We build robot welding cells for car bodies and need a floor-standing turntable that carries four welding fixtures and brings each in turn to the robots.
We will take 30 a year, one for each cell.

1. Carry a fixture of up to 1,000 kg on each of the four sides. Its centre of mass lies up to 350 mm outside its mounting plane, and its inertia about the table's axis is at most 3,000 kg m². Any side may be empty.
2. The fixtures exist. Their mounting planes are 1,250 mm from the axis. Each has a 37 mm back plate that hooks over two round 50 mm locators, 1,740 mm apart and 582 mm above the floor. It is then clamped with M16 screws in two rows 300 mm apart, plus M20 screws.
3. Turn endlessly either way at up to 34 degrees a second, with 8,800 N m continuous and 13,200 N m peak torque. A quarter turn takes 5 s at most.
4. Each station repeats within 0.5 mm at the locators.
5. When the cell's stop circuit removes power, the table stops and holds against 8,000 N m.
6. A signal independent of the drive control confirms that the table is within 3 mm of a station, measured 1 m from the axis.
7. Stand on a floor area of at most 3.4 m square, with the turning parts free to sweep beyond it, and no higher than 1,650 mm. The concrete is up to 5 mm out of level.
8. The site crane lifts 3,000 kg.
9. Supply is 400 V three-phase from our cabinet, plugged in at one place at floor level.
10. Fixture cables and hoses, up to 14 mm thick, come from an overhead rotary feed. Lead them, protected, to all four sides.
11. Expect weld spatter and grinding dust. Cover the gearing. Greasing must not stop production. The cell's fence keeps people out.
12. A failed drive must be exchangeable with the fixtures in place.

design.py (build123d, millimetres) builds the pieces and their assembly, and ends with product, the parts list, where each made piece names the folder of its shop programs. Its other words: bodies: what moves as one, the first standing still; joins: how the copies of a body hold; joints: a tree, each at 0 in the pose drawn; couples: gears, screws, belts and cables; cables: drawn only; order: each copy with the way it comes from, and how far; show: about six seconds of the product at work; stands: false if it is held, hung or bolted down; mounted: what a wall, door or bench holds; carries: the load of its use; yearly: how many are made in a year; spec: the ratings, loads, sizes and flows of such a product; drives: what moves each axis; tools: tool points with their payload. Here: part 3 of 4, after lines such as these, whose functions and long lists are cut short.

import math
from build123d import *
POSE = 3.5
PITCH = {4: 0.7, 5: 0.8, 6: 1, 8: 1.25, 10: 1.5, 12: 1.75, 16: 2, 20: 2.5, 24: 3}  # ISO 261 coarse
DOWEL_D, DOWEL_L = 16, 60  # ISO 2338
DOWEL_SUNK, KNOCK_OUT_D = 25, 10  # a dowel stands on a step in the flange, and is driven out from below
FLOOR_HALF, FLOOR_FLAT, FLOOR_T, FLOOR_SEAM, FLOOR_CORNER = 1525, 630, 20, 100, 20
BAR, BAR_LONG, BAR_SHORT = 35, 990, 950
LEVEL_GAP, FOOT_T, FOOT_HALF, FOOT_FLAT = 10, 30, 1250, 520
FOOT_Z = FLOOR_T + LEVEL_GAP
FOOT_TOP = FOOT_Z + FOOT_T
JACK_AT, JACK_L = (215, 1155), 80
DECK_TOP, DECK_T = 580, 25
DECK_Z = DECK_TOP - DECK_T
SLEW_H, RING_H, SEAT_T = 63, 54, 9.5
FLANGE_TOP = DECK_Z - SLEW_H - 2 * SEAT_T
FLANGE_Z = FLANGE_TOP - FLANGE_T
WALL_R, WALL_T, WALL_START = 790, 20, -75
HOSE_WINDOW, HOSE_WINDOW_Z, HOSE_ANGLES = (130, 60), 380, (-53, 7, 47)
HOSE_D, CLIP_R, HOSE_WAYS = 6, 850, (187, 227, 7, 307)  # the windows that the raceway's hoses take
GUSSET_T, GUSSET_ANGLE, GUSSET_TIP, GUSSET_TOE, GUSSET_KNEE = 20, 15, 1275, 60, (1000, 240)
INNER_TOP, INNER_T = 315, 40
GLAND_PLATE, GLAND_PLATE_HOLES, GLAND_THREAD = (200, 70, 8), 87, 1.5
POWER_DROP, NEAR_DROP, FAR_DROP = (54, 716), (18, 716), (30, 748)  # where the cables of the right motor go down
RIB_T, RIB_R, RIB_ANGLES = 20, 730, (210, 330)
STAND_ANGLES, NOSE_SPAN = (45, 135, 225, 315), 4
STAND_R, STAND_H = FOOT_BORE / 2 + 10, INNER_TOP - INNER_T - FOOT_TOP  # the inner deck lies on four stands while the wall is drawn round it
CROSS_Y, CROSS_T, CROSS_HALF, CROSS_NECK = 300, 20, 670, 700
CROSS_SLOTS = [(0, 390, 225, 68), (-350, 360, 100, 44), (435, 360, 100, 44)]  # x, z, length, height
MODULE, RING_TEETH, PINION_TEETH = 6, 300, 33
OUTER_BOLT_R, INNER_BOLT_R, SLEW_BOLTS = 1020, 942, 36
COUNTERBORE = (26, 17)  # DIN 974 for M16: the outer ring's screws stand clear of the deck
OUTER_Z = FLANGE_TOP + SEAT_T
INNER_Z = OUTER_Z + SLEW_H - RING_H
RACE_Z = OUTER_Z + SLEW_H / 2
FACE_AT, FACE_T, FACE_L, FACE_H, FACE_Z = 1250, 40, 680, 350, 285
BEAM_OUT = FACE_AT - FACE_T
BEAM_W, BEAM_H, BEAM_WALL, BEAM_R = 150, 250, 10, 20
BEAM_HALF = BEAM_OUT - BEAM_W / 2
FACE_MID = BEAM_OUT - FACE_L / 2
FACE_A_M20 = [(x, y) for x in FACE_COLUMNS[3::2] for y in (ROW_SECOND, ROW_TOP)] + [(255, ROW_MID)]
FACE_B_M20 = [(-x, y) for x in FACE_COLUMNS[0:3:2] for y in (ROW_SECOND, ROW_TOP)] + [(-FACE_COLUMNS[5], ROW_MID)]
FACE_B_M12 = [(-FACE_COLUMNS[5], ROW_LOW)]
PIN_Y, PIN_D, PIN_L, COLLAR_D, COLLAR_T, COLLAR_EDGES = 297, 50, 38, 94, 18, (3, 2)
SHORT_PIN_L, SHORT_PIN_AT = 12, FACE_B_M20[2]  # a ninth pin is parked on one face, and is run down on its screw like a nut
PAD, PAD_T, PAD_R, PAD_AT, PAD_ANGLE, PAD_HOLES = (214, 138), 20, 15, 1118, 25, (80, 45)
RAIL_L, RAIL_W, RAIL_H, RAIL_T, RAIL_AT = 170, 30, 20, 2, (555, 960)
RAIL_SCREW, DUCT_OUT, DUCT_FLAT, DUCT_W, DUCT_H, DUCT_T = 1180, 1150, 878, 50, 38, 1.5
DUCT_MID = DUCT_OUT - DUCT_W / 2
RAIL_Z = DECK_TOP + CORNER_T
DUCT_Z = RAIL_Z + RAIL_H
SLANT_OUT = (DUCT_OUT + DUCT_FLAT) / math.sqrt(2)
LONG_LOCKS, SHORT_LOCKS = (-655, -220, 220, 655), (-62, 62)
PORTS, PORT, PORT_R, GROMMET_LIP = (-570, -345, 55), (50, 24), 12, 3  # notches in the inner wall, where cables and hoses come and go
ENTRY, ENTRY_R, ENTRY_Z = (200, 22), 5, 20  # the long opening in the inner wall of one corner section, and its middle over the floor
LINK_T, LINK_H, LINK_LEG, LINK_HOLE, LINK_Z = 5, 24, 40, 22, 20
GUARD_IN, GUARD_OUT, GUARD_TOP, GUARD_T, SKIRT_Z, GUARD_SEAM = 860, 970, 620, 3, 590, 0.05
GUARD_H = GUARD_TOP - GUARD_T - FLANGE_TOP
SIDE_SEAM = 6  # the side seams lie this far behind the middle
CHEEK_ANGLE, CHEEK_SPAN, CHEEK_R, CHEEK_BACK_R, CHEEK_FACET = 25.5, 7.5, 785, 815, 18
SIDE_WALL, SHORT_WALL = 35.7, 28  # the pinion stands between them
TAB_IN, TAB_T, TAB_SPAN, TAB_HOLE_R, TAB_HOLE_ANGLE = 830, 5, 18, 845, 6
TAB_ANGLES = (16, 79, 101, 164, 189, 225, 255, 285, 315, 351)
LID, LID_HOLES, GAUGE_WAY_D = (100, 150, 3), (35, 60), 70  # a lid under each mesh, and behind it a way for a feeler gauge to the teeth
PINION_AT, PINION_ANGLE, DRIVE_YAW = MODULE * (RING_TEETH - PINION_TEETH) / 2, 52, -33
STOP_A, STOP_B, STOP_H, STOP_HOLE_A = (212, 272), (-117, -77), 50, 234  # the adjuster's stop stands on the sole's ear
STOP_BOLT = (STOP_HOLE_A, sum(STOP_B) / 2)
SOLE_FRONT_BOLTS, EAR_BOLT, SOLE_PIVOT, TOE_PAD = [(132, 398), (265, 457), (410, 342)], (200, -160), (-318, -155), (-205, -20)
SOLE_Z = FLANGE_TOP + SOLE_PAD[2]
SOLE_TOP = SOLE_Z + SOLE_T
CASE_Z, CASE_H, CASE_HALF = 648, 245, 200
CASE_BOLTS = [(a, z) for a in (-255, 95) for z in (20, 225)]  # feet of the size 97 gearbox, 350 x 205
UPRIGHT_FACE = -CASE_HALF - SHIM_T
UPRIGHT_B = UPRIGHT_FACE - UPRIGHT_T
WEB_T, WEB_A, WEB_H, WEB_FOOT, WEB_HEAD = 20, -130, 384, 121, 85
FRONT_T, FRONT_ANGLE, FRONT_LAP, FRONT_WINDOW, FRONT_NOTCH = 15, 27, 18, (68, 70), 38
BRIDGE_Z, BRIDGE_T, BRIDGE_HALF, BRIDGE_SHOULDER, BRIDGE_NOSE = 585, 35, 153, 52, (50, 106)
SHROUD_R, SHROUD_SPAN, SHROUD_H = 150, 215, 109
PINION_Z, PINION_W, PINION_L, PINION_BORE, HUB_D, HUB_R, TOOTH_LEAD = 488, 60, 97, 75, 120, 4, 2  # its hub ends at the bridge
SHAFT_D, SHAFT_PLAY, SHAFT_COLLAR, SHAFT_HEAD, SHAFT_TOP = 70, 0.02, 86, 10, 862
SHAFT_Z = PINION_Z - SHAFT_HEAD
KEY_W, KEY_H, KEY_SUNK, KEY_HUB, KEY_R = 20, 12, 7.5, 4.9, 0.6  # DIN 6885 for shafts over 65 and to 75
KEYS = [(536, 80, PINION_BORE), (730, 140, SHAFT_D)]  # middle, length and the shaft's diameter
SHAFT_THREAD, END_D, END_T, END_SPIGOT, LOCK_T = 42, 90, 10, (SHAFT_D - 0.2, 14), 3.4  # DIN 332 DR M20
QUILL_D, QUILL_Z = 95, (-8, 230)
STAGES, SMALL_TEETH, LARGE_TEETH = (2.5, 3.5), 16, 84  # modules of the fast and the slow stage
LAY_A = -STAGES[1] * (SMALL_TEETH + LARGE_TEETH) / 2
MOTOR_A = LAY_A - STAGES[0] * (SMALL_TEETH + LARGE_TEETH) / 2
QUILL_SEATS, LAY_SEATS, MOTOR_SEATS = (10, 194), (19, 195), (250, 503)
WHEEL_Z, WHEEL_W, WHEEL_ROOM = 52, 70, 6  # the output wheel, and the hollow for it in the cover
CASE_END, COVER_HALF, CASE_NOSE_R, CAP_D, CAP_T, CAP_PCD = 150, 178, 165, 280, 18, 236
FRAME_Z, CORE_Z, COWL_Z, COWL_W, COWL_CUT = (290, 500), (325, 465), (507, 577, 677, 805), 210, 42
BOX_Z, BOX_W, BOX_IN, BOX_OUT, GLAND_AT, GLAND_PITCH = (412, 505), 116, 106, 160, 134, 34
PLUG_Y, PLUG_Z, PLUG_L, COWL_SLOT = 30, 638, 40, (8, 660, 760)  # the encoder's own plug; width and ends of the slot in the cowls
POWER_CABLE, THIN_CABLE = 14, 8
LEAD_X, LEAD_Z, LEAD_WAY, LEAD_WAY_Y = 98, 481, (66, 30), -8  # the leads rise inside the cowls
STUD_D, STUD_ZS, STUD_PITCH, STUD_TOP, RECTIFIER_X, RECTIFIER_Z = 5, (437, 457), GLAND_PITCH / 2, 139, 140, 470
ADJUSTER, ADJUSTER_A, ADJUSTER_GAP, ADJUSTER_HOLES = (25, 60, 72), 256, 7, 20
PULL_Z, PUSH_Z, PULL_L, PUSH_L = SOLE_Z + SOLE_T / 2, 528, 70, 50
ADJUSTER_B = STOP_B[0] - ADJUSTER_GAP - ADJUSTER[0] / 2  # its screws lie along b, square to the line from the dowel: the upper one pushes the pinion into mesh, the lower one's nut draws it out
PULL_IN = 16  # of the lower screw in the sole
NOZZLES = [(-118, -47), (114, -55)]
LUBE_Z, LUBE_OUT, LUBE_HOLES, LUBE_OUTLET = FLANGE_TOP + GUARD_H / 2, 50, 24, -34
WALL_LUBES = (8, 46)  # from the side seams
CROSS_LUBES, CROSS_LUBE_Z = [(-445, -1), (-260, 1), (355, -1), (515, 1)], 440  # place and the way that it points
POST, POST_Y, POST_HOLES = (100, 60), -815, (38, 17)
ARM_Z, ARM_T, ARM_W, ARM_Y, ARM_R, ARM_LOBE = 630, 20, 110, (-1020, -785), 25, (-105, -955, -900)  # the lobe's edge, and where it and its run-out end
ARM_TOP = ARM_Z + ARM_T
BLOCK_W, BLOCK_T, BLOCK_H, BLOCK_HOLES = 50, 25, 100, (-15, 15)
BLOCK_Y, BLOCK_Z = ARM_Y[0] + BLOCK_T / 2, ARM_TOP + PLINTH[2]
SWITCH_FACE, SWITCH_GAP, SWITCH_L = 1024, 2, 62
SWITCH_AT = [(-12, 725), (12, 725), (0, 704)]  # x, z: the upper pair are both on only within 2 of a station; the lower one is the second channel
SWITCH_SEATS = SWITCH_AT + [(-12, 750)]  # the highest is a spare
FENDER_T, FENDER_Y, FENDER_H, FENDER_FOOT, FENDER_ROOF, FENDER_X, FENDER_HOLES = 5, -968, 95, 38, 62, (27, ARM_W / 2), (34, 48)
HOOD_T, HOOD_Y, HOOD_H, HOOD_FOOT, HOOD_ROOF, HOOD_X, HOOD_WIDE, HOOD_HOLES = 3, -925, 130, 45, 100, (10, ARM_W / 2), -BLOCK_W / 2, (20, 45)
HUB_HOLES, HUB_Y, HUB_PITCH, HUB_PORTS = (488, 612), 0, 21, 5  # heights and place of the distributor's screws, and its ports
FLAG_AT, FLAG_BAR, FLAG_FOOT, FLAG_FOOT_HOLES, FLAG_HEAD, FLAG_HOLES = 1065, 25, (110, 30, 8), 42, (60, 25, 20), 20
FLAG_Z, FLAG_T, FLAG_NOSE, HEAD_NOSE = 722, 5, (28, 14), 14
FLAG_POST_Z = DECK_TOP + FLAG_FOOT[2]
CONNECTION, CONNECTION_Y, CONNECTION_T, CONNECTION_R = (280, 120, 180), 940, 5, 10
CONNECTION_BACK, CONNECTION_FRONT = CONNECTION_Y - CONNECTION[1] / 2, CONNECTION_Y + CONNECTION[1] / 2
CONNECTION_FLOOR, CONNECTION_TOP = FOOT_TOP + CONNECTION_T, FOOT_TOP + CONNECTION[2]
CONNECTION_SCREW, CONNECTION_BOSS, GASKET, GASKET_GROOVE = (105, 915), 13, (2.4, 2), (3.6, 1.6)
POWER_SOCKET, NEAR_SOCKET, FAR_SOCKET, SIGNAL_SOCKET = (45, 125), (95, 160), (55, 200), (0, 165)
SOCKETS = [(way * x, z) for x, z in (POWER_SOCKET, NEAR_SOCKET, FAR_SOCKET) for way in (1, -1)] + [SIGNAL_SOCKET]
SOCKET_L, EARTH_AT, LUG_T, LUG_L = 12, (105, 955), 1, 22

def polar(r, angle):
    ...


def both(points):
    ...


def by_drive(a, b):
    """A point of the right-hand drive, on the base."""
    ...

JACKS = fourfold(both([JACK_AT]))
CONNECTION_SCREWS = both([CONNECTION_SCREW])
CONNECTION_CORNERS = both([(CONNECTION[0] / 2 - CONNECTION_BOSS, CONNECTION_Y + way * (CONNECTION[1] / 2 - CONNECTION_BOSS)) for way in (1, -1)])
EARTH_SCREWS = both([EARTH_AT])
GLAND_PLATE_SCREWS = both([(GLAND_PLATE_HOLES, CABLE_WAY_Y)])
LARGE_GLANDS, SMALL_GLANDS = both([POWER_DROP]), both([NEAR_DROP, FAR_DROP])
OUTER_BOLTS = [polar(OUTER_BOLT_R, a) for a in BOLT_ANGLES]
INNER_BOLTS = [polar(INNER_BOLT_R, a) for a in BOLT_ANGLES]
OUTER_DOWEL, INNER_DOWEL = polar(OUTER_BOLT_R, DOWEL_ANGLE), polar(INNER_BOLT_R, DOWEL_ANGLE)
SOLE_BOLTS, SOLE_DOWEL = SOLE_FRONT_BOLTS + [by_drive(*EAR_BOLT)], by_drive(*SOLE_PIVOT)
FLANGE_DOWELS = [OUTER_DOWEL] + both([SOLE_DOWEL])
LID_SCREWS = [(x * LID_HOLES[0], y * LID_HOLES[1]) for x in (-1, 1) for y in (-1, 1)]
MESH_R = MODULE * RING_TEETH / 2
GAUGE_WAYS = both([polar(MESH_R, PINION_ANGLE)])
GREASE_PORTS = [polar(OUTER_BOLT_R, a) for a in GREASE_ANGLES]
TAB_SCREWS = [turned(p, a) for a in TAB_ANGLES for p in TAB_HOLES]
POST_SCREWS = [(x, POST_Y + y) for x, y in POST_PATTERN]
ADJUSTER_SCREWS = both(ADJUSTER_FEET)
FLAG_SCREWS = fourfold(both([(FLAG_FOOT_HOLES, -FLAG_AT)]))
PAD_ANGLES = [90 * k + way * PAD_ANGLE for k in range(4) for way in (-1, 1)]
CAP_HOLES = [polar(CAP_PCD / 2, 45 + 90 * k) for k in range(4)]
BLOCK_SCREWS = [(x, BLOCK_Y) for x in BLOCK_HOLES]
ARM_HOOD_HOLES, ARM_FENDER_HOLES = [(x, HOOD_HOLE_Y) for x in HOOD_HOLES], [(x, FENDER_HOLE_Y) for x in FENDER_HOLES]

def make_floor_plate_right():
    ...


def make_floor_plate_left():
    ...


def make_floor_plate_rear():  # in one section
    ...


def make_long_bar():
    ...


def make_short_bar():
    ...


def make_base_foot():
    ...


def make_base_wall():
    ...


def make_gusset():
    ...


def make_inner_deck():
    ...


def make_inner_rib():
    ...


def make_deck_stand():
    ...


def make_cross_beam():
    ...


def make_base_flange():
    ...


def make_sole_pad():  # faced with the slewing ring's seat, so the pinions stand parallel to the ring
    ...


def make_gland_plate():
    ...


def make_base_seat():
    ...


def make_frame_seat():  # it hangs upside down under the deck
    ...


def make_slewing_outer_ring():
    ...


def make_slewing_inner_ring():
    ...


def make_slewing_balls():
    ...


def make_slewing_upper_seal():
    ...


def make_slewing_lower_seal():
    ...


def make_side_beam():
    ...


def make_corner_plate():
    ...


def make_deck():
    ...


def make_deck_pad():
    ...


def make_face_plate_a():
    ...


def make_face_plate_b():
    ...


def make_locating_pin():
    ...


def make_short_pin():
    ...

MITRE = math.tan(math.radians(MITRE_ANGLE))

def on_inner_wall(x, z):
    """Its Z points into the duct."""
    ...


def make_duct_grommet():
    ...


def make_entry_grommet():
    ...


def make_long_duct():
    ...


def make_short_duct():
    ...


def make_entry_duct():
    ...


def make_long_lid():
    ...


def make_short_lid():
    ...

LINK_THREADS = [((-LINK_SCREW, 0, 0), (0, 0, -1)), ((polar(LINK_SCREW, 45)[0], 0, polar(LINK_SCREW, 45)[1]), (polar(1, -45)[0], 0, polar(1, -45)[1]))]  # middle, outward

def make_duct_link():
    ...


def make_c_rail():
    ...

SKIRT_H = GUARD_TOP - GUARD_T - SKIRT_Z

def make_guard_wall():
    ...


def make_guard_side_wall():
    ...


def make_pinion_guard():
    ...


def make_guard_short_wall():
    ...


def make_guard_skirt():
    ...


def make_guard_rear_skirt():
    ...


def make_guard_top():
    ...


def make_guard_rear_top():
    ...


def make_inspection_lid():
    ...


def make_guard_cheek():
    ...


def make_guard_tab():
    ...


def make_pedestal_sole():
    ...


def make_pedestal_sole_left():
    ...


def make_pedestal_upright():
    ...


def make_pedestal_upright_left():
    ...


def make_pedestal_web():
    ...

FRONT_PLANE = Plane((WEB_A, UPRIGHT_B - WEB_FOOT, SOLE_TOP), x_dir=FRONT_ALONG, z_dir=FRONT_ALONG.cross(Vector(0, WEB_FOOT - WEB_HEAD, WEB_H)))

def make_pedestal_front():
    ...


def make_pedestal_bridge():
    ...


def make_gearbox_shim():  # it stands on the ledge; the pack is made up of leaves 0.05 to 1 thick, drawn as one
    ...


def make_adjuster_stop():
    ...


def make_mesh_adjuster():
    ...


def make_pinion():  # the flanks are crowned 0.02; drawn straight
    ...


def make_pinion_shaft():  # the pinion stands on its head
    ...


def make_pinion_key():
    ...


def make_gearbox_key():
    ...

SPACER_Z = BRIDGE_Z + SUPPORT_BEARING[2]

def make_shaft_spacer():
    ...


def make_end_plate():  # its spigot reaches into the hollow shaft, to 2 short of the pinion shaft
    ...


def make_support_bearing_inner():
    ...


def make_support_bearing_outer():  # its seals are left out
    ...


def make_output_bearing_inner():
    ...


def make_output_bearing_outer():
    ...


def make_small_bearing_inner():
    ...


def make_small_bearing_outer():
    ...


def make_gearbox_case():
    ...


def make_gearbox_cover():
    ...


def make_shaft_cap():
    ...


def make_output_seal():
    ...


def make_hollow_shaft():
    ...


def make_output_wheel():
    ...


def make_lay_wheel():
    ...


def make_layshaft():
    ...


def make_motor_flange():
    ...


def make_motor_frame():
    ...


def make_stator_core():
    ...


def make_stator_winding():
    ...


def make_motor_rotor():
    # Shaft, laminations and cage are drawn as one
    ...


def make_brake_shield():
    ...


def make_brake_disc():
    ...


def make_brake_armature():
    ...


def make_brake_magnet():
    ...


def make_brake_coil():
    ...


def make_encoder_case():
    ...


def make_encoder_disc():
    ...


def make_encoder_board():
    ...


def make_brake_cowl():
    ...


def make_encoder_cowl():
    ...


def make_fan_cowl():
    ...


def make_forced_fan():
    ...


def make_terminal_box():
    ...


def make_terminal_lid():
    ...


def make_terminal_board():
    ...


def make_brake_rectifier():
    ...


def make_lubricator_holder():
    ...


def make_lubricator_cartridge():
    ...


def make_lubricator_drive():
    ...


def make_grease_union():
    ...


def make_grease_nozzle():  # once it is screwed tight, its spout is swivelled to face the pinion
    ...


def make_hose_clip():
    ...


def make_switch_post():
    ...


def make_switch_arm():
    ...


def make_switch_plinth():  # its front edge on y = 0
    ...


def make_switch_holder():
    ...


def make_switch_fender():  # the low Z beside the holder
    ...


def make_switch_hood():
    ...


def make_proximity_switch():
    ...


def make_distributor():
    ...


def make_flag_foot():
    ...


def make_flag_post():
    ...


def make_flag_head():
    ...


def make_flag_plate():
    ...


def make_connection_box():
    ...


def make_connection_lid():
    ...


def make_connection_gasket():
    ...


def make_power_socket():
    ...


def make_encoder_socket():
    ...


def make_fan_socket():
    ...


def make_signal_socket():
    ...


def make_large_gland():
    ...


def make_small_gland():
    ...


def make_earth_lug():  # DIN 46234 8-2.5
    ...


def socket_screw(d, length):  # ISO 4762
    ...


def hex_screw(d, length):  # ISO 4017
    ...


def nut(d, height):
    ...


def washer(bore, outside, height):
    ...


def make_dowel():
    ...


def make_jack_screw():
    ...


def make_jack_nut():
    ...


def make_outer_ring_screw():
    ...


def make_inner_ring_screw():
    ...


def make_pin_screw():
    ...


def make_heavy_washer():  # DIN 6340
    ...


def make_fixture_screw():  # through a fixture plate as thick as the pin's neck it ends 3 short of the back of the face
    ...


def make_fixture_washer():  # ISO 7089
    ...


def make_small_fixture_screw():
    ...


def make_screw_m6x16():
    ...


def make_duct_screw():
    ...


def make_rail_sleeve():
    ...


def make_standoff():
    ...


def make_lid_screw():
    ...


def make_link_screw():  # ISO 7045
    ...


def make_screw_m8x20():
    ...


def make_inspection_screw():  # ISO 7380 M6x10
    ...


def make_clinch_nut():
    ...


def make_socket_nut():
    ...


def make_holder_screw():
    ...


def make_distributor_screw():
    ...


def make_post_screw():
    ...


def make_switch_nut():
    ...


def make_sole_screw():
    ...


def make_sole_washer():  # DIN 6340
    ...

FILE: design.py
def make_lock_washer():  # DIN 25201
    return washer(21.4, 30.7, LOCK_T)


def make_gearbox_screw():
    return hex_screw(20, 80)


def make_end_screw():
    return hex_screw(20, 60)


def make_cap_screw():
    return socket_screw(10, 30)


def make_adjuster_screw():
    return socket_screw(8, 90)


def make_stop_screw():
    return socket_screw(16, 110)


def make_pull_screw():
    return hex_screw(12, PULL_L)


def make_push_screw():
    return hex_screw(12, PUSH_L)


def make_setting_nut():
    return nut(12, 10.8)


# ---------------------------------------------------------------- places
def at(points, z):
    return [Pos(x, y, z) for x, y in points]


def facing(point, way, x=None):
    return Location(Plane(point, x_dir=x, z_dir=way))


def turned_over(place, t=0):
    """The place across x = 0, for a piece that is alike on both sides of its middle plane z = t / 2."""
    plane = Plane(place * Pos(0, 0, t))
    (a, b, c), (d, e, f), (g, h, i) = plane.origin, plane.x_dir, plane.z_dir
    return facing((-a, b, c), (g, -h, -i), (-d, e, f))


def across(place):
    """The place across x = 0, for the piece's left-hand twin."""
    plane = Plane(place)
    (a, b, c), (d, e, f), (g, h, i) = plane.origin, plane.x_dir, plane.z_dir
    return facing((-a, b, c), (-g, h, i), (d, -e, -f))


def pair(place, t=0):
    return [place, turned_over(place, t)]


def each(places, inner):
    return [a * b for a in places for b in inner]


def spin(angle):
    return Rot(0, 0, angle)


QUARTERS = [spin(90 * k) for k in range(4)]
TABLE = spin(POSE)
SIDES = each([TABLE], QUARTERS)  # each is drawn as the side toward -Y
FACES = [side * facing((way * FACE_MID, -BEAM_OUT, FACE_Z), (0, -1, 0), (1, 0, 0)) for way in (1, -1) for side in SIDES]  # four of A, four of B
PINS = each(FACES, [Pos(0, PIN_Y, FACE_T)])
PARKED = FACE_T + 60  # fixture screws stand ready in their holes, and clamp nothing until a fixture is hung on
PARKED_M20 = [FACES[k] * Pos(*FACE_B_M20[i], PARKED) for k, holes in ((4, (0, 1, 4)), (5, (0, 1, 2, 4))) for i in holes] + [FACES[1] * Pos(*FACE_A_M20[i], PARKED) for i in (0, 1, 3)]
WASHERED = {0: 20, 1: 20, 3: 60, 4: 3}  # parked screws that carry their washers, and how far from the head these lie
PARKED_M12 = FACES[4] * Pos(*FACE_B_M12[0], FACE_T + 52)
SHORT_PIN = FACES[4] * Pos(*SHORT_PIN_AT, FACE_T)
PIN_SCREWS = each(PINS, [Pos(0, 0, PIN_L + COLLAR_T + 6)]) + [SHORT_PIN * Pos(0, 0, 76)]
RAILS = each(SIDES, [Pos(way * u, -BEAM_OUT, RAIL_Z) for u in RAIL_AT for way in (1, -1)])
RAIL_SCREWS = each(SIDES, at(both([(RAIL_AT[0], -RAIL_SCREW), (RAIL_AT[1], -RAIL_SCREW), (RAIL_AT[1], -DUCT_MID)]), RAIL_Z + RAIL_T))
LONG_DUCTS = each(SIDES, [Pos(0, -DUCT_MID, DUCT_Z)])
SHORT_DUCTS = each(SIDES, [spin(45) * Pos(0, DUCT_W / 2 - SLANT_OUT, DUCT_Z)])  # the last has the long opening
LOCKS = each(LONG_DUCTS, [Pos(x, 0) for x in LONG_LOCKS]) + each(SHORT_DUCTS, [Pos(x, 0) for x in SHORT_LOCKS])
LINK_IN = DUCT_T + LINK_T / 2
LINKS = each(SIDES, [facing((way * (DUCT_FLAT - LINK_IN * MITRE), LINK_IN - DUCT_OUT, DUCT_Z + LINK_Z), (0, 1, 0), (way, 0, 0)) for way in (1, -1)])
LINK_SCREWS = each(LINKS, [facing(p, way) * Pos(0, 0, LINK_IN) for p, way in LINK_THREADS])
FLAGS = each(SIDES, [Pos(0, -FLAG_AT)])
FRONT_GUARD, REAR_GUARD = spin(180 - SIDE_SEAM + GUARD_SEAM), spin(SIDE_SEAM + GUARD_SEAM)
GUARD_WALLS = pair(FRONT_GUARD * Pos(0, 0, FLANGE_TOP), GUARD_H)
SIDE_WALLS, SHORT_WALLS = [pair(place * Pos(0, 0, FLANGE_TOP), GUARD_H) for place in (REAR_GUARD, spin(90 - SHORT_WALL))]
FRONT_SKIRTS, REAR_SKIRTS = [pair(place * Pos(0, 0, SKIRT_Z), SKIRT_H) for place in (FRONT_GUARD, REAR_GUARD)]
CHEEKS = [c * Rot(-90, 0, 0) for c in pair(spin(CHEEK_ANGLE) * Pos(0, 0, LUBE_Z))]
ON_WALL = [GUARD_WALLS[0] * spin(a) * Pos(GUARD_IN, 0, GUARD_H / 2) * spin(90) for a in WALL_LUBES]
ON_WALL += [spin(SIDE_SEAM - GUARD_SEAM - a) * Pos(GUARD_IN, 0, LUBE_Z) * spin(90) for a in WALL_LUBES]
ON_BEAM = [facing((x, CROSS_Y, CROSS_LUBE_Z), (0, 0, -way), (way, 0, 0)) for x, way in CROSS_LUBES]
LUBES = ON_WALL + ON_BEAM
CLINCH_NUTS = each(ON_WALL, [facing((0, -GUARD_T, way * LUBE_HOLES), (0, -1, 0)) for way in (1, -1)])
HOSE_CLIPS = [spin(a) * facing((CLIP_R, 0, FLANGE_Z), (0, 0, -1), (1, 0, 0)) for a in HOSE_WAYS]
SOCKET_PLACES = [facing((x, CONNECTION_FRONT, z), (0, 1, 0), (1, 0, 0)) for x, z in SOCKETS]
ENTRY_PLACES = [facing((x, CONNECTION_BACK, z), (0, -1, 0), (1, 0, 0)) for x, z in SOCKETS]
GROMMETS = each(LONG_DUCTS, [on_inner_wall(x, DUCT_H) for x in PORTS])
ENTRY_GROMMET = SHORT_DUCTS[3] * on_inner_wall(0, ENTRY_Z)
FRONT_TOPS, REAR_TOPS = [pair(place * Pos(0, 0, GUARD_TOP - GUARD_T), GUARD_T) for place in (FRONT_GUARD, Location())]
LIDS = [spin(a) * Pos(MESH_R, 0, FLANGE_Z) * Rot(180, 0, 0) for a in (PINION_ANGLE, 180 - PINION_ANGLE)]
EARTHS = [Pos(x, y, CONNECTION_FLOOR) * spin(180 * (x > 0)) for x, y in EARTH_SCREWS]
DUCT_FEET = each(LONG_DUCTS, [Pos(way * RAIL_AT[0], 0) for way in (1, -1)])
FENDER = Pos(0, FENDER_Y, ARM_TOP) * spin(90)
HOOD = Pos(0, HOOD_Y, ARM_TOP) * spin(90)
SWITCHES = [facing((x, -SWITCH_FACE, z), (0, -1, 0), (1, 0, 0)) for x, z in SWITCH_AT]
DISTRIBUTOR = facing((-POST[0] / 2, POST_Y + HUB_Y, sum(HUB_HOLES) / 2), (-1, 0, 0), (0, 0, 1))

# The drives, right and left, and the angle of each shaft in them
YAWS = (DRIVE_YAW, 180 - DRIVE_YAW)
DRIVES = [Pos(*polar(PINION_AT, a)) * spin(yaw) for a, yaw in zip((PINION_ANGLE, 180 - PINION_ANGLE), YAWS)]
RING_RATIO, STAGE_RATIO = RING_TEETH / PINION_TEETH, LARGE_TEETH / SMALL_TEETH
OUTPUT_ANGLES = [(a + (POSE - a) * RING_RATIO - yaw) % (360 / PINION_TEETH) for a, yaw in zip((PINION_ANGLE, 180 - PINION_ANGLE), YAWS)]
LAY_ANGLES = [180 / SMALL_TEETH - a * STAGE_RATIO for a in OUTPUT_ANGLES]
ROTOR_ANGLES = [180 / SMALL_TEETH - a * STAGE_RATIO for a in LAY_ANGLES]
CASES = each(DRIVES, [Pos(0, 0, CASE_Z)])
MOTORS = each(CASES, [Pos(MOTOR_A, 0)])
SHAFTS = [d * spin(a) for d, a in zip(DRIVES, OUTPUT_ANGLES)]
OUTPUTS = each(SHAFTS, [Pos(0, 0, CASE_Z)])
LAYS = [c * Pos(LAY_A, 0) * spin(a) for c, a in zip(CASES, LAY_ANGLES)]
ROTORS = [m * spin(a) for m, a in zip(MOTORS, ROTOR_ANGLES)]
SMALL_BEARINGS = [p for lay, rotor in zip(LAYS, ROTORS) for p in each([lay], [Pos(0, 0, z) for z in LAY_SEATS]) + each([rotor], [Pos(0, 0, z) for z in MOTOR_SEATS])]
GEARBOX_SCREWS = [d * facing((a, way * UPRIGHT_B, CASE_Z + z), (0, -way, 0)) for d, way in zip(DRIVES, (1, -1)) for a, z in CASE_BOLTS]
SHIMS = [d * facing((a, -way * CASE_HALF, CASE_Z), (0, -way, 0), (way, 0, 0)) for d, way in zip(DRIVES, (1, -1)) for a, _ in CASE_BOLTS[::2]]
ENDS = each(SHAFTS, [Pos(0, 0, CASE_Z + QUILL_Z[1])])
UPRIGHT = DRIVES[0] * Pos(0, UPRIGHT_FACE, SOLE_TOP) * Rot(90, 0, 0)
ADJUSTERS = [d * Pos(ADJUSTER_A, way * ADJUSTER_B, FLANGE_TOP) * spin(-way * 90) for d, way in zip(DRIVES, (1, -1))]
STOPS = [d * Pos(STOP_BOLT[0], way * STOP_BOLT[1], SOLE_TOP) for d, way in zip(DRIVES, (1, -1))]
SOLE_PADS = [Pos(x, y, FLANGE_TOP) for x, y in both(SOLE_FRONT_BOLTS)]
SOLE_PADS += [Pos(x, y, FLANGE_TOP) * spin(math.copysign(DRIVE_YAW, -x)) for x, y in both([by_drive(*p) for p in (EAR_BOLT, SOLE_PIVOT, TOE_PAD, STOP_BOLT)])]
PULLS, PUSHES = [each(ADJUSTERS, [facing((ADJUSTER[0] / 2, 0, z - FLANGE_TOP), (1, 0, 0))]) for z in (PULL_Z, PUSH_Z)]  # on the block's outer face
NOZZLE_PLACES = [d * Pos(a, way * b, FLANGE_TOP) * spin(math.degrees(math.atan2(-way * b, -a))) for d, way in zip(DRIVES, (1, -1)) for a, b in NOZZLES]


def placed(places, piece, z=0):
    return [place * Pos(0, 0, z) * piece for place in places]


if __name__ == "__main__":
    assembly = Compound(children=[
        Location() * make_floor_plate_right(),  # Floor plate right-1
        Location() * make_floor_plate_left(),  # Floor plate left-1
        Location() * make_floor_plate_rear(),  # Floor plate rear-1
        *placed(each(QUARTERS, [Pos(0, -FOOT_HALF - BAR / 2)]), make_long_bar(), FLOOR_T + BAR / 2),  # Long bar
        *placed(each(QUARTERS, [spin(45) * Pos(0, -(FOOT_HALF + FOOT_FLAT) / math.sqrt(2) - BAR / 2)]), make_short_bar(), FLOOR_T + BAR / 2),  # Short bar
        Pos(0, 0, FOOT_Z) * make_base_foot(),  # Base foot-1
        *placed(at(JACKS, FLOOR_T + JACK_L), make_jack_screw()),  # Jack screw
        *placed(at(JACKS, FOOT_TOP), make_jack_nut()),  # Jack nut
        *placed([spin(WALL_START), spin(WALL_START + 180)], make_base_wall(), FOOT_TOP),  # Base wall
        *placed(each(QUARTERS, [spin(way * GUSSET_ANGLE) * Pos(WALL_R + WALL_T, GUSSET_T / 2, FOOT_TOP) * Rot(90, 0, 0) for way in (1, -1)]), make_gusset()),  # Gusset

        *placed([spin(a) * Pos(STAND_R, RIB_T / 2, FOOT_TOP) * Rot(90, 0, 0) for a in STAND_ANGLES], make_deck_stand()),  # Deck stand
        Pos(0, 0, INNER_TOP - INNER_T) * make_inner_deck(),  # Inner deck-1
        *placed([spin(a) * Pos(RIB_R, RIB_T / 2, INNER_TOP) * Rot(90, 0, 0) for a in RIB_ANGLES], make_inner_rib()),  # Inner rib
        Pos(0, CROSS_Y + CROSS_T, INNER_TOP) * Rot(90, 0, 0) * make_cross_beam(),  # Cross beam-1
        Pos(0, 0, FLANGE_Z) * make_base_flange(),  # Base flange-1
        *placed(QUARTERS, make_base_seat(), FLANGE_TOP),  # Base seat
        *placed(SOLE_PADS, make_sole_pad()),  # Sole pad
        Pos(0, 0, OUTER_Z) * make_slewing_outer_ring(),  # Slewing outer ring-1
        TABLE * Pos(0, 0, INNER_Z) * make_slewing_inner_ring(),  # Slewing inner ring-1
        Pos(0, 0, RACE_Z) * make_slewing_balls(),  # Slewing balls-1
        Pos(0, 0, OUTER_Z + RING_H) * make_slewing_upper_seal(),  # Slewing upper seal-1
        Pos(0, 0, INNER_Z) * make_slewing_lower_seal(),  # Slewing lower seal-1
        *placed(at(OUTER_BOLTS, OUTER_Z + RING_H - COUNTERBORE[1]), make_outer_ring_screw()),  # Outer ring screw
        *placed(each([TABLE], at(INNER_BOLTS, DECK_TOP)), make_inner_ring_screw()),  # Inner ring screw
        *placed(at(FLANGE_DOWELS, FLANGE_TOP - DOWEL_SUNK) + each([TABLE], at([INNER_DOWEL], DECK_TOP - DOWEL_L)), make_dowel()),  # Dowel
        *placed(each(SIDES, [Pos(0, -BEAM_HALF)]), make_side_beam(), DECK_Z - BEAM_H / 2),  # Side beam
        TABLE * Pos(0, 0, DECK_Z) * make_deck(),  # Deck-1
        *placed([TABLE * Pos(*polar(PAD_AT, a)) * spin(a + 90) for a in PAD_ANGLES], make_deck_pad(), DECK_Z),  # Deck pad
        *placed(each(SIDES, [facing((0, 0, DECK_Z), (0, 0, -1), (0, 1, 0))]), make_frame_seat()),  # Frame seat
        *placed(SIDES, make_corner_plate(), DECK_TOP),  # Corner plate
        *placed(FACES[:4], make_face_plate_a()),  # Face plate A
        *placed(FACES[4:], make_face_plate_b()),  # Face plate B
        *placed(PINS, make_locating_pin()),  # Locating pin
        *placed(each(PINS, [Pos(0, 0, PIN_L + COLLAR_T)]) + GEARBOX_SCREWS, make_heavy_washer()),  # Heavy washer
        SHORT_PIN * make_short_pin(),  # Short pin-1
        *placed(PIN_SCREWS, make_pin_screw()),  # Pin screw
        *placed(PARKED_M20, make_fixture_screw()),  # Fixture screw
        *placed([PARKED_M20[k] * Pos(0, 0, -back) for k, back in WASHERED.items()], make_fixture_washer()),  # Fixture washer
        PARKED_M12 * make_small_fixture_screw(),  # Small fixture screw-1
        *placed(RAILS, make_c_rail()),  # C rail
        *placed(RAIL_SCREWS, make_screw_m6x16()),  # Rail screw
        *placed(LONG_DUCTS, make_long_duct()),  # Long duct
        *placed(SHORT_DUCTS[:3], make_short_duct()),  # Short duct
        SHORT_DUCTS[3] * make_entry_duct(),  # Entry duct-1
        ENTRY_GROMMET * make_entry_grommet(),  # Entry grommet-1
        *placed(GROMMETS, make_duct_grommet()),  # Duct grommet
        *placed(LONG_DUCTS, make_long_lid(), DUCT_H),  # Long lid
        *placed(SHORT_DUCTS, make_short_lid(), DUCT_H),  # Short lid
        *placed(DUCT_FEET, make_rail_sleeve(), RAIL_T - RAIL_H),  # Rail sleeve
        *placed(DUCT_FEET, make_duct_screw(), DUCT_T),  # Duct screw
        *placed(LOCKS, make_standoff()),  # Standoff
        *placed(LOCKS, make_lid_screw(), DUCT_H + DUCT_T),  # Lid screw
        *placed(LINKS, make_duct_link()),  # Duct link
        *placed(LINK_SCREWS, make_link_screw()),  # Link screw
        *placed(FLAGS, make_flag_foot(), DECK_TOP),  # Flag foot
        *placed(FLAGS, make_flag_post(), FLAG_POST_Z),  # Flag post
        *placed(FLAGS, make_flag_head(), FLAG_Z - FLAG_HEAD[2]),  # Flag head
        *placed(FLAGS, make_flag_plate(), FLAG_Z),  # Flag plate
        *placed(each(FLAGS, at(both([(FLAG_HOLES, 0)]), FLAG_Z + FLAG_T)), make_screw_m6x16()),  # Flag screw
        *placed(each([TABLE], at(FLAG_SCREWS, FLAG_POST_Z)), make_screw_m8x20()),  # Flag foot screw
        *placed(GUARD_WALLS, make_guard_wall()),  # Guard wall
        *placed(SIDE_WALLS, make_guard_side_wall()),  # Guard side wall
        *placed(SHORT_WALLS, make_guard_short_wall()),  # Guard short wall
        *placed(CHEEKS, make_guard_cheek()),  # Guard cheek
        *placed(FRONT_TOPS, make_guard_top()),  # Guard top
        *placed(REAR_TOPS, make_guard_rear_top()),  # Guard rear top
        *placed(FRONT_SKIRTS, make_guard_skirt()),  # Guard skirt
        *placed(REAR_SKIRTS, make_guard_rear_skirt()),  # Guard rear skirt
        *placed([spin(a) for a in TAB_ANGLES], make_guard_tab(), FLANGE_TOP),  # Guard tab
        *placed(at(TAB_SCREWS, FLANGE_TOP + TAB_T), make_screw_m8x20()),  # Guard screw
        *placed(LIDS, make_inspection_lid()),  # Inspection lid
        *placed(each(LIDS, at(LID_SCREWS, LID[2])), make_inspection_screw()),  # Inspection screw
        Pos(0, 0, SOLE_Z) * make_pedestal_sole(),  # Pedestal sole-1
        Pos(0, 0, SOLE_Z) * make_pedestal_sole_left(),  # Pedestal sole left-1
        UPRIGHT * make_pedestal_upright(),  # Pedestal upright-1
        across(UPRIGHT) * make_pedestal_upright_left(),  # Pedestal upright left-1
        *placed(pair(DRIVES[0] * facing((WEB_A, UPRIGHT_B, SOLE_TOP), (-1, 0, 0), (0, -1, 0)), WEB_T), make_pedestal_web()),  # Pedestal web
        *placed(pair(DRIVES[0] * Location(FRONT_PLANE), FRONT_T), make_pedestal_front()),  # Pedestal front
        *placed([DRIVES[0], DRIVES[1] * spin(180)], make_pedestal_bridge(), BRIDGE_Z),  # Pedestal bridge
        *placed(pair(Pos(*by_drive(0, 0), BRIDGE_Z - SHROUD_H) * spin(PINION_ANGLE + 180 - SHROUD_SPAN / 2), SHROUD_H), make_pinion_guard()),  # Pinion guard
        *placed(at(both(SOLE_BOLTS), SOLE_TOP), make_sole_washer()),  # Sole washer
        *placed(at(both(SOLE_BOLTS), SOLE_TOP + 6), make_sole_screw()),  # Sole screw
        *placed(STOPS, make_adjuster_stop()),  # Adjuster stop
        *placed(STOPS, make_sole_washer(), STOP_H),  # Stop washer
        *placed(STOPS, make_stop_screw(), STOP_H + 6),  # Stop screw
        *placed(ADJUSTERS, make_mesh_adjuster()),  # Mesh adjuster
        *placed(at(ADJUSTER_SCREWS, FLANGE_TOP + ADJUSTER[2]), make_adjuster_screw()),  # Adjuster screw
        *placed(PULLS, make_pull_screw(), PULL_L - PULL_IN - ADJUSTER_GAP - ADJUSTER[0]),  # Pull screw
        *placed(PUSHES, make_push_screw(), PUSH_L - ADJUSTER_GAP - ADJUSTER[0]),  # Push screw
        *placed(PULLS + PUSHES, make_setting_nut()),  # Setting nut
        *placed(SHAFTS, make_pinion(), PINION_Z),  # Pinion
        *placed(SHAFTS, make_pinion_shaft(), SHAFT_Z),  # Pinion shaft
        *placed(each(SHAFTS, [Pos(PINION_BORE / 2 - KEY_SUNK, 0)]), make_pinion_key(), KEYS[0][0]),  # Pinion key
        *placed(each(SHAFTS, [Pos(SHAFT_D / 2 - KEY_SUNK, 0)]), make_gearbox_key(), KEYS[1][0]),  # Gearbox key
        *placed(SHAFTS, make_support_bearing_inner(), BRIDGE_Z),  # Support bearing inner
        *placed(SHAFTS, make_support_bearing_outer(), BRIDGE_Z),  # Support bearing outer
        *placed(SHAFTS, make_shaft_spacer(), SPACER_Z),  # Shaft spacer
        *placed(ENDS, make_end_plate()),  # End plate
        *placed(ENDS, make_lock_washer(), END_T),  # Lock washer
        *placed(ENDS, make_end_screw(), END_T + LOCK_T),  # End screw
        *placed(GEARBOX_SCREWS, make_gearbox_screw(), 6),  # Gearbox screw
        *placed(SHIMS, make_gearbox_shim()),  # Gearbox shim
        *placed(CASES, make_gearbox_case()),  # Gearbox case
        *placed(CASES, make_gearbox_cover()),  # Gearbox cover
        *placed(CASES, make_shaft_cap(), CASE_H),  # Shaft cap
        *placed(each(CASES, at(CAP_HOLES, CASE_H + CAP_T)), make_cap_screw()),  # Cap screw
        *placed(CASES, make_output_seal()),  # Output seal
        *placed(OUTPUTS, make_hollow_shaft()),  # Hollow shaft
        *placed(OUTPUTS, make_output_wheel(), WHEEL_Z),  # Output wheel
        *placed(each(OUTPUTS, [Pos(0, 0, z) for z in QUILL_SEATS]), make_output_bearing_inner()),  # Output bearing inner
        *placed(each(OUTPUTS, [Pos(0, 0, z) for z in QUILL_SEATS]), make_output_bearing_outer()),  # Output bearing outer
        *placed(LAYS, make_layshaft()),  # Layshaft
        *placed(LAYS, make_lay_wheel(), 137),  # Lay wheel
        *placed(SMALL_BEARINGS, make_small_bearing_inner()),  # Small bearing inner
        *placed(SMALL_BEARINGS, make_small_bearing_outer()),  # Small bearing outer
        *placed(MOTORS, make_motor_flange()),  # Motor flange
        *placed(MOTORS, make_motor_frame()),  # Motor frame
        *placed(MOTORS, make_stator_core()),  # Stator core
        *placed(MOTORS, make_stator_winding()),  # Stator winding
        *placed(ROTORS, make_motor_rotor()),  # Motor rotor
        *placed(MOTORS, make_brake_shield()),  # Brake shield
        *placed(ROTORS, make_brake_disc()),  # Brake disc
        *placed(MOTORS, make_brake_armature()),  # Brake armature
        *placed(MOTORS, make_brake_magnet()),  # Brake magnet
        *placed(MOTORS, make_brake_coil()),  # Brake coil
        *placed(MOTORS, make_encoder_case()),  # Encoder case
        *placed(ROTORS, make_encoder_disc()),  # Encoder disc
        *placed(MOTORS, make_encoder_board()),  # Encoder board
        *placed(MOTORS, make_brake_cowl()),  # Brake cowl
        *placed(MOTORS, make_encoder_cowl()),  # Encoder cowl
        *placed(MOTORS, make_fan_cowl()),  # Fan cowl
        *placed(MOTORS, make_forced_fan()),  # Forced fan
        *placed(MOTORS, make_terminal_box()),  # Terminal box
        *placed(MOTORS, make_terminal_lid()),  # Terminal lid
        *placed(MOTORS, make_terminal_board()),  # Terminal board
        *placed(MOTORS, make_brake_rectifier()),  # Brake rectifier
        *placed(LUBES, make_lubricator_holder()),  # Lubricator holder
        *placed(LUBES, make_lubricator_cartridge()),  # Lubricator cartridge
        *placed(LUBES, make_lubricator_drive()),  # Lubricator drive
        *placed(each(LUBES, [facing((0, 7, way * LUBE_HOLES), (0, 1, 0)) for way in (1, -1)]), make_screw_m6x16()),  # Lubricator screw
        *placed(CLINCH_NUTS, make_clinch_nut()),  # Clinch nut
        *placed(HOSE_CLIPS, make_hose_clip()),  # Hose clip
        *placed([Pos(x, y, FLANGE_Z) * Rot(180, 0, 0) for x, y in GREASE_PORTS], make_grease_union()),  # Grease union
        *placed(NOZZLE_PLACES, make_grease_nozzle()),  # Grease nozzle
        Pos(0, POST_Y, FLANGE_TOP) * make_switch_post(),  # Switch post-1
        Pos(0, 0, ARM_Z) * make_switch_arm(),  # Switch arm-1
        *placed(at(POST_SCREWS, ARM_TOP), make_post_screw()),  # Post screw
        Pos(0, ARM_Y[0], ARM_TOP) * make_switch_plinth(),  # Switch plinth-1
        Pos(0, BLOCK_Y, BLOCK_Z) * make_switch_holder(),  # Switch holder-1
        *placed([Pos(x, y, ARM_Z) * Rot(180, 0, 0) for x, y in BLOCK_SCREWS], make_holder_screw()),  # Holder screw
        FENDER * make_switch_fender(),  # Switch fender-1
        HOOD * make_switch_hood(),  # Switch hood-1
        *placed(at(ARM_FENDER_HOLES, ARM_TOP + FENDER_T) + at(ARM_HOOD_HOLES, ARM_TOP + HOOD_T), make_screw_m6x16()),  # Hood screw
        *placed(SWITCHES, make_proximity_switch()),  # Proximity switch
        *placed(each(SWITCHES, [Rot(180, 0, 0)]), make_switch_nut(), SWITCH_FACE + ARM_Y[0] + BLOCK_T),  # Switch nut
        DISTRIBUTOR * make_distributor(),  # Distributor-1
        *placed(each([DISTRIBUTOR], at(both([((HUB_HOLES[1] - HUB_HOLES[0]) / 2, 0)]), 16)), make_distributor_screw()),  # Distributor screw
        Pos(0, 0, FOOT_TOP) * make_connection_box(),  # Connection box-1
        Pos(0, 0, CONNECTION_TOP) * make_connection_lid(),  # Connection lid-1
        Pos(0, 0, CONNECTION_TOP + GASKET_GROOVE[1] - GASKET[1]) * make_connection_gasket(),  # Connection gasket-1
        *placed(at(CONNECTION_CORNERS, CONNECTION_TOP + CONNECTION_T), make_screw_m6x16()),  # Connection lid screw
        *placed(at(CONNECTION_SCREWS, CONNECTION_FLOOR), make_screw_m8x20()),  # Connection box screw
        *placed(SOCKET_PLACES[:2], make_power_socket()),  # Power socket
        *placed(SOCKET_PLACES[3:5], make_encoder_socket()),  # Encoder socket
        *placed(SOCKET_PLACES[2:6:3], make_fan_socket()),  # Fan socket
        SOCKET_PLACES[6] * make_signal_socket(),  # Signal socket-1
        *placed(each(SOCKET_PLACES, [Rot(180, 0, 0)]), make_socket_nut(), CONNECTION_T),  # Socket nut
        *placed(EARTHS, make_earth_lug()),  # Earth lug
        *placed(EARTHS, make_screw_m8x20(), LUG_T),  # Earth screw
        Pos(0, 0, FLANGE_TOP) * make_gland_plate(),  # Gland plate-1
        *placed(at(GLAND_PLATE_SCREWS, FLANGE_TOP + GLAND_PLATE[2]), make_screw_m6x16()),  # Gland plate screw
        *placed(at(LARGE_GLANDS, FLANGE_TOP + GLAND_PLATE[2]) + ENTRY_PLACES[:2], make_large_gland()),  # Large gland
        *placed(at(SMALL_GLANDS, FLANGE_TOP + GLAND_PLATE[2]) + ENTRY_PLACES[2:], make_small_gland()),  # Small gland
    ])


# ---------------------------------------------------------------- the product
def copies(name, count, first=1):
    return [f"{name}-{k}" for k in range(first, first + count)]


def of_drive(k, *names):
    """The copies of drive k (0 right, 1 left); a name comes with its number a drive if that isn't one."""
    return [c for name in names for n, count in [(name, 1) if isinstance(name, str) else name] for c in copies(n, count, 1 + k * count)]


def out_of(place, way=(0, 0, 1)):
    return [round(v, 6) for v in (place * Pos(*way)).position - place.position]


def put(names, way=(0, 0, 1), travel=300):
    return {"put": [names] if isinstance(names, str) else names, "from": list(way), "travel": travel}


def singly(names, way=(0, 0, 1), travel=300):
    return [put(name, way, travel) for name in names]


def along_axes(name, places, travel, first=1):
    """Each copy goes in along its own axis; those that share a direction go in one step."""
    steps = {}
    for copy, place in zip(copies(name, len(places), first), places):
        steps.setdefault(tuple(round(v, 4) + 0.0 for v in out_of(place)), []).append(copy)
    return [put(names, way, travel) for way, names in steps.items()]


def group(name, first, *steps):
    return {"group": name, "steps": [{"put": [first]}, *steps]}


def welds(host, *names):
    return [[name, host, "weld"] for name in names]


def made(folder, finish, material="mild steel S235", **more):
    return {"folder": folder, "material": material, "finish": finish, **more}


def part_of(unit, finish, material, grams, **more):
    return {"bought": unit, "finish": finish, "material": material, "grams": grams, **more}


def thread(male, d, start, end, pitch=None):
    return {"male": male, "d": d, "pitch": pitch or PITCH[d], "from": list(start), "to": list(end)}


def cable(d, finish, corners):
    """Straight runs between the corners, with bends of a little over three diameters' radius."""
    corners = [Vector(c) for c in corners]
    ways = [(b - a).normalized() for a, b in zip(corners, corners[1:])]
    points = [(corners[0], ways[0])]
    for corner, into, out in zip(corners[1:], ways, ways[1:]):
        back = 3.4 * d * math.tan(math.radians(into.get_angle(out)) / 2)
        points += [(corner - into * back, into), (corner + out * back, out)]
    points.append((corners[-1], ways[-1]))
    return {"d": d, "finish": finish, "through": [["base", [round(v, 1) for v in p], [round(v, 4) for v in w]] for p, w in points]}


def mirrored(corners):
    return [corners, [(-x, y, z) for x, y, z in corners]]


def motor_cable(k, d, start, level, lane, drop, socket):
    """From the motor of drive k down onto the gearbox, along the back of the pedestal, down through its gland, out through the wall and into the connection box."""
    lying, start = CASE_Z + CASE_H + d / 2 + 1, [tuple((MOTORS[k] * Pos(*p)).position) for p in start]
    corners = [(*by_drive(*lane), lying), (*drop, lying), (*drop, socket[1]), (socket[0], WALL_R + 15, socket[1]), (socket[0], SOCKET_BACK, socket[1])]
    return cable(d, "black rubber", [*start, (*start[-1][:2], level), *mirrored(corners)[k]])


def earth_wires():
    (x, y), (u, z) = EARTH_AT, POWER_SOCKET
    low, u = CONNECTION_FLOOR + 3, u + POWER_CABLE / 2 + 3
    return [cable(4, "#9fbe2a plastic", c) for c in mirrored([(x - LUG_L, y, low), (u, y, low), (u, y, z), (u, SOCKET_BACK, z)])]


def motor_lead(d, stud, *corners):
    """Inside both motors, in the plane of a pair of studs."""
    return [cable(d, "black rubber", [(m * Pos(x, stud * STUD_PITCH, z)).position for x, z in corners]) for m in MOTORS]


def branch(d, stud):
    """Cores that leave the power cable inside both terminal boxes, for a pair of studs of their own."""
    y, z = stud * STUD_PITCH, BOX_Z[0] + 8
    return [cable(d, "black rubber", [(m * Pos(GLAND_AT, *p)).position for p in ((math.copysign(POWER_CABLE / 2, y), z), (y, z), (y, UNDER_STUD))]) for m in MOTORS]


SOCKET_BACK = CONNECTION_FRONT - SOCKET_L
UNDER_STUD = STUD_ZS[0] - STUD_D / 2
POWER_START, FAN_START = [(GLAND_AT, 0, UNDER_STUD)], [(GLAND_AT, -GLAND_PITCH, UNDER_STUD)]
ENCODER_START = [(COWL_W / 2 + PLUG_L, PLUG_Y, PLUG_Z), (BOX_OUT + 32, PLUG_Y, PLUG_Z)]
NEAR_WAY, FAR_WAY = (1000, (-155, -189), NEAR_DROP, NEAR_SOCKET), (950, (-190, -156), FAR_DROP, FAR_SOCKET)
FROM_STUD = [(GLAND_AT, STUD_ZS[1] + STUD_D / 2), (GLAND_AT, LEAD_Z)]


def outlet(place):
    return [tuple((place * Pos(x, LUBE_OUT)).position) for x in (LUBE_OUTLET, LUBE_OUTLET - 26)]


def raceway_hose(place, window, port):
    ends = outlet(place)
    angle = math.degrees(math.atan2(ends[1][1], ends[1][0]))
    corners = [(700, angle, 520), (690, angle, HOSE_WINDOW_Z), (730, window, HOSE_WINDOW_Z), (880, window, HOSE_WINDOW_Z), (OUTER_BOLT_R, port, HOSE_WINDOW_Z), (OUTER_BOLT_R, port, FLANGE_Z - 20)]
    return cable(HOSE_D, "black plastic", ends + [(*polar(r, a), z) for r, a, z in corners])


def pinion_hose(place, nozzle):
    ends, z = outlet(place), CROSS_SLOTS[1][1]
    x, y, _ = ends[1]
    return cable(HOSE_D, "black plastic", ends + [(x, y, z), (x, CROSS_Y + 80, z), (*nozzle, z), (*nozzle, FLANGE_Z - 10)])


def switch_lead(k):
    """Slanting down over the arm's edge, and beside the post into its port."""
    (x, z), port = SWITCH_AT[k], (DISTRIBUTOR * Pos((2 - k) * HUB_PITCH, 0, 30)).position
    lane, back = port.X - 18 - 7 * k, SWITCH_L - SWITCH_FACE
    return cable(4, "black rubber", [(x, back, z), (x, back + 10, z), (lane, port.Y - 15, ARM_TOP - 5), (lane, port.Y, ARM_Z - 10), (lane, port.Y, port.Z), port])


def signal_cable():
    port, z = (DISTRIBUTOR * Pos(-2 * HUB_PITCH, 0, 30)).position, SIGNAL_SOCKET[1]
    x, deck, floor = port.X - 45, INNER_TOP + THIN_CABLE / 2 + 1, FLOOR_T + THIN_CABLE / 2 + 1
    return cable(THIN_CABLE, "black rubber", [port, (x, port.Y, port.Z), (x, -660, port.Z), (x, -660, deck), (x, -250, deck), (x, -250, floor), (0, 640, floor), (0, 640, z), (0, SOCKET_BACK, z)])


YELLOW, GREY, LIGHT, FACE_GREY, BLACK = "#f4b800 paint", "#b4b7b5 paint", "#d3d6d4 paint", "#9b9c99 paint", "#17171a paint"
ZINC, BLACKENED, STEEL, S355 = "zinc steel", "blackened steel", "steel", "structural steel S355"
SLEWING = "four-point ball slewing ring bearing 2090 x 1789 x 63, inner gear m6 z300, sealed, with centring steps"
GEARED = "geared brake motor 400 V 3 kW 1450 rpm: size 97 parallel-shaft gearbox i 27.56, brake 40 N m, absolute encoder, forced fan 230 V 60 W"
ENCLOSURE = "die-cast enclosure 280 x 120 x 185, IP66, with lid and gasket, supplied drilled and tapped"
SUPPORT_NAME = "deep groove ball bearing 6314-2RS C3, 70 x 150 x 35"
LUBRICATOR = "battery lubricator 120 cm3 with bracket"
GEARED_FIXED = ["Gearbox case", "Gearbox cover", "Output seal", ("Output bearing outer", 2), ("Small bearing outer", 4), "Motor flange", "Motor frame", "Stator core", "Stator winding", "Brake shield",
                "Brake armature", "Brake magnet", "Brake coil", "Encoder case", "Encoder board", "Brake cowl", "Encoder cowl", "Fan cowl", "Forced fan", "Terminal box", "Terminal lid", "Terminal board", "Brake rectifier"]
GEARED_OUTPUT = ["Hollow shaft", "Output wheel", ("Output bearing inner", 2)]

GEARED_TURNING = GEARED_OUTPUT + ["Layshaft", "Lay wheel", "Motor rotor", "Brake disc", "Encoder disc", ("Small bearing inner", 4)]
HANDS = ("right", "left")
SOLES, UPRIGHTS = ("Pedestal sole-1", "Pedestal sole left-1"), ("Pedestal upright-1", "Pedestal upright left-1")
CORNER_DUCTS = [*copies("Short duct", 3), "Entry duct-1"]
SUPPORT = ("Support bearing inner", "Support bearing outer")
DOWNWARD = (0, 0, -1)
GUARDS = [("Guard rear top-1", "Guard rear skirt-1", {"Guard side wall-1": [1], "Guard short wall-1": [2], "Guard cheek-1": []}),
          ("Guard rear top-2", "Guard rear skirt-2", {"Guard short wall-2": [3], "Guard side wall-2": [4], "Guard cheek-2": []}),
          ("Guard top-1", "Guard skirt-1", {"Guard wall-1": [5, 6, 7]}), ("Guard top-2", "Guard skirt-2", {"Guard wall-2": [8, 9, 10]})]  # top, skirt, walls with their tabs


def drive_steps(k):
    n, hand, back, keyed = k + 1, HANDS[k], out_of(DRIVES[k], (0, (1, -1)[k], 0)), out_of(SHAFTS[k], (1, 0, 0))
    front = [-v for v in back]
    return [group(f"shaft {hand}", f"Pinion shaft-{n}", put(f"Pinion key-{n}", keyed, 30), put(f"Pinion-{n}", travel=400), put(of_drive(k, *SUPPORT)), put(f"Shaft spacer-{n}"), put(f"Gearbox key-{n}", keyed, 30)),
            group(f"drive {hand}", SOLES[k], put(UPRIGHTS[k]), put(f"Pedestal web-{n}", travel=420), put(f"Pedestal bridge-{n}", back), put(f"Pedestal front-{n}", front),
                  put(f"Pinion guard-{n}", DOWNWARD, 120), put(f"Adjuster stop-{n}", travel=60),
                  put(of_drive(k, *GEARED_FIXED, *GEARED_TURNING), travel=320), put(of_drive(k, ("Gearbox shim", 2)), travel=280),
                  put(copies("Heavy washer", 4, 9 + 4 * k), front, 200), put(of_drive(k, ("Gearbox screw", 4)), front, 250),
                  put(f"@shaft {hand}", DOWNWARD, 420), put(f"End plate-{n}", travel=60), put(f"Lock washer-{n}", travel=60), put(f"End screw-{n}", travel=100),
                  put(f"Shaft cap-{n}", travel=60), put(of_drive(k, ("Cap screw", 4)), travel=60)),
            put(f"@drive {hand}", travel=1050), put(of_drive(k, ("Sole washer", 4)), travel=450), put(of_drive(k, ("Sole screw", 4)), travel=500),
            put(f"Stop washer-{n}", travel=30), put(f"Stop screw-{n}", travel=450), put(f"Mesh adjuster-{n}", travel=450), put(of_drive(k, ("Adjuster screw", 2)), travel=450),
            *[s for name, nut in (("Pull", n), ("Push", n + 2)) for s in (
                group(f"{name.lower()} screw {hand}", f"{name} screw-{n}", put(f"Setting nut-{nut}", back, 80)), put(f"@{name.lower()} screw {hand}", front, 80))],
            *[{"put": names, "path": [[0, 0, -200], [*GAUGE_WAYS[k], 0]]} for names in ([f"Inspection lid-{n}"], of_drive(k, ("Inspection screw", 4)))]]


def parked_steps():
    """A screw that carries a washer or the short pin gets it first."""
    loaded = [(f"Fixture screw-{k + 1}", f"Fixture washer-{n}", PARKED_M20[k]) for n, k in enumerate(WASHERED, 1)] + [(f"Pin screw-{len(PIN_SCREWS)}", "Short pin-1", SHORT_PIN)]
    steps = [s for screw, ring, place in loaded for s in (group(screw.lower(), screw, put(ring, out_of(place, DOWNWARD), 100)), put(f"@{screw.lower()}", out_of(place), 50))]
    return steps + [put(f"Fixture screw-{k + 1}", out_of(place), 50) for k, place in enumerate(PARKED_M20) if k not in WASHERED] + [put("Small fixture screw-1", out_of(PARKED_M12), 50)]


def duct_steps(k):
    n = k + 1
    return [group(f"long duct {n}", f"Long duct-{n}", put(copies("Standoff", 4, 1 + 4 * k), DOWNWARD, 50)), put(f"@long duct {n}", travel=100), put(copies("Duct screw", 2, 1 + 2 * k), travel=100),
            group(f"short duct {n}", CORNER_DUCTS[k], put(copies("Standoff", 2, 17 + 2 * k), DOWNWARD, 50)), put(f"@short duct {n}", travel=100)]


product = {
    "name": "Four-station fixture turntable",
    "yearly": 30,
    "pieces": {
        "Floor plate right": made("floor_plate_right", GREY), "Floor plate left": made("floor_plate_left", GREY), "Floor plate rear": made("floor_plate_rear", GREY),
        "Long bar": made("long_bar", GREY), "Short bar": made("short_bar", GREY),
        "Base foot": made("base_foot", GREY, threads=[thread(False, 20, (x, y, 0), (x, y, FOOT_T)) for x, y in JACKS]),
        "Base wall": made("base_wall", GREY), "Gusset": made("gusset", GREY), "Inner deck": made("inner_deck", LIGHT), "Inner rib": made("inner_rib", LIGHT),
        "Deck stand": made("deck_stand", GREY), "Sole pad": made("sole_pad", STEEL),
        "Cross beam": made("cross_beam", LIGHT), "Base flange": made("base_flange", LIGHT, S355), "Base seat": made("base_seat", STEEL, S355), "Frame seat": made("frame_seat", STEEL, S355),
        "Side beam": made("side_beam", YELLOW, S355), "Deck": made("deck", YELLOW, S355), "Deck pad": made("deck_pad", GREY), "Corner plate": made("corner_plate", YELLOW, S355),
        "Face plate A": made("face_plate_a", FACE_GREY, S355, inside=YELLOW), "Face plate B": made("face_plate_b", FACE_GREY, S355, inside=YELLOW),
        "Locating pin": made("locating_pin", BLACKENED, "case-hardening steel 16MnCr5"), "Short pin": made("short_pin", BLACKENED, "steel C45", threads=[thread(False, 20, (0, 0, 0), (0, 0, SHORT_PIN_L + COLLAR_T))]),
        **{name: made(name.lower().replace(" ", "_"), ZINC, "galvanised steel DX51D") for name in ("Long duct", "Short duct", "Entry duct", "Long lid", "Short lid")},
        **{name: made(name.lower().replace(" ", "_"), BLACKENED) for name in ("Flag foot", "Flag post", "Flag head", "Switch post", "Switch arm", "Mesh adjuster")},
        **{name: made(name.lower().replace(" ", "_"), ZINC) for name in ("Flag plate", "Switch plinth", "Switch fender", "Switch hood", "Duct link", "Gland plate")},
        "Switch holder": made("switch_holder", "#b9bd96 paint", threads=[thread(False, 12, (x, -BLOCK_T / 2, z - BLOCK_Z), (x, BLOCK_T / 2, z - BLOCK_Z), 1) for x, z in SWITCH_SEATS]),
        **{name: made(name.lower().replace(" ", "_"), LIGHT) for name in ("Guard wall", "Guard side wall", "Guard short wall", "Pinion guard", "Guard cheek", "Guard top", "Guard rear top", "Guard skirt", "Guard rear skirt", "Guard tab",
                                                                          "Inspection lid", "Adjuster stop")},
        **{name: made(name.lower().replace(" ", "_"), LIGHT, S355) for name in ("Pedestal sole", "Pedestal sole left", "Pedestal upright", "Pedestal upright left", "Pedestal web", "Pedestal front", "Pedestal bridge")},
        "Pinion": made("pinion", STEEL, "case-hardening steel 16MnCr5"), "Pinion shaft": made("pinion_shaft", STEEL, "alloy steel 42CrMo4"),
        "Shaft spacer": made("shaft_spacer", BLACKENED, "steel C45"), "End plate": made("end_plate", BLACKENED, "steel C45"),
        "Gearbox shim": made("gearbox_shim", STEEL, "steel DC01"),
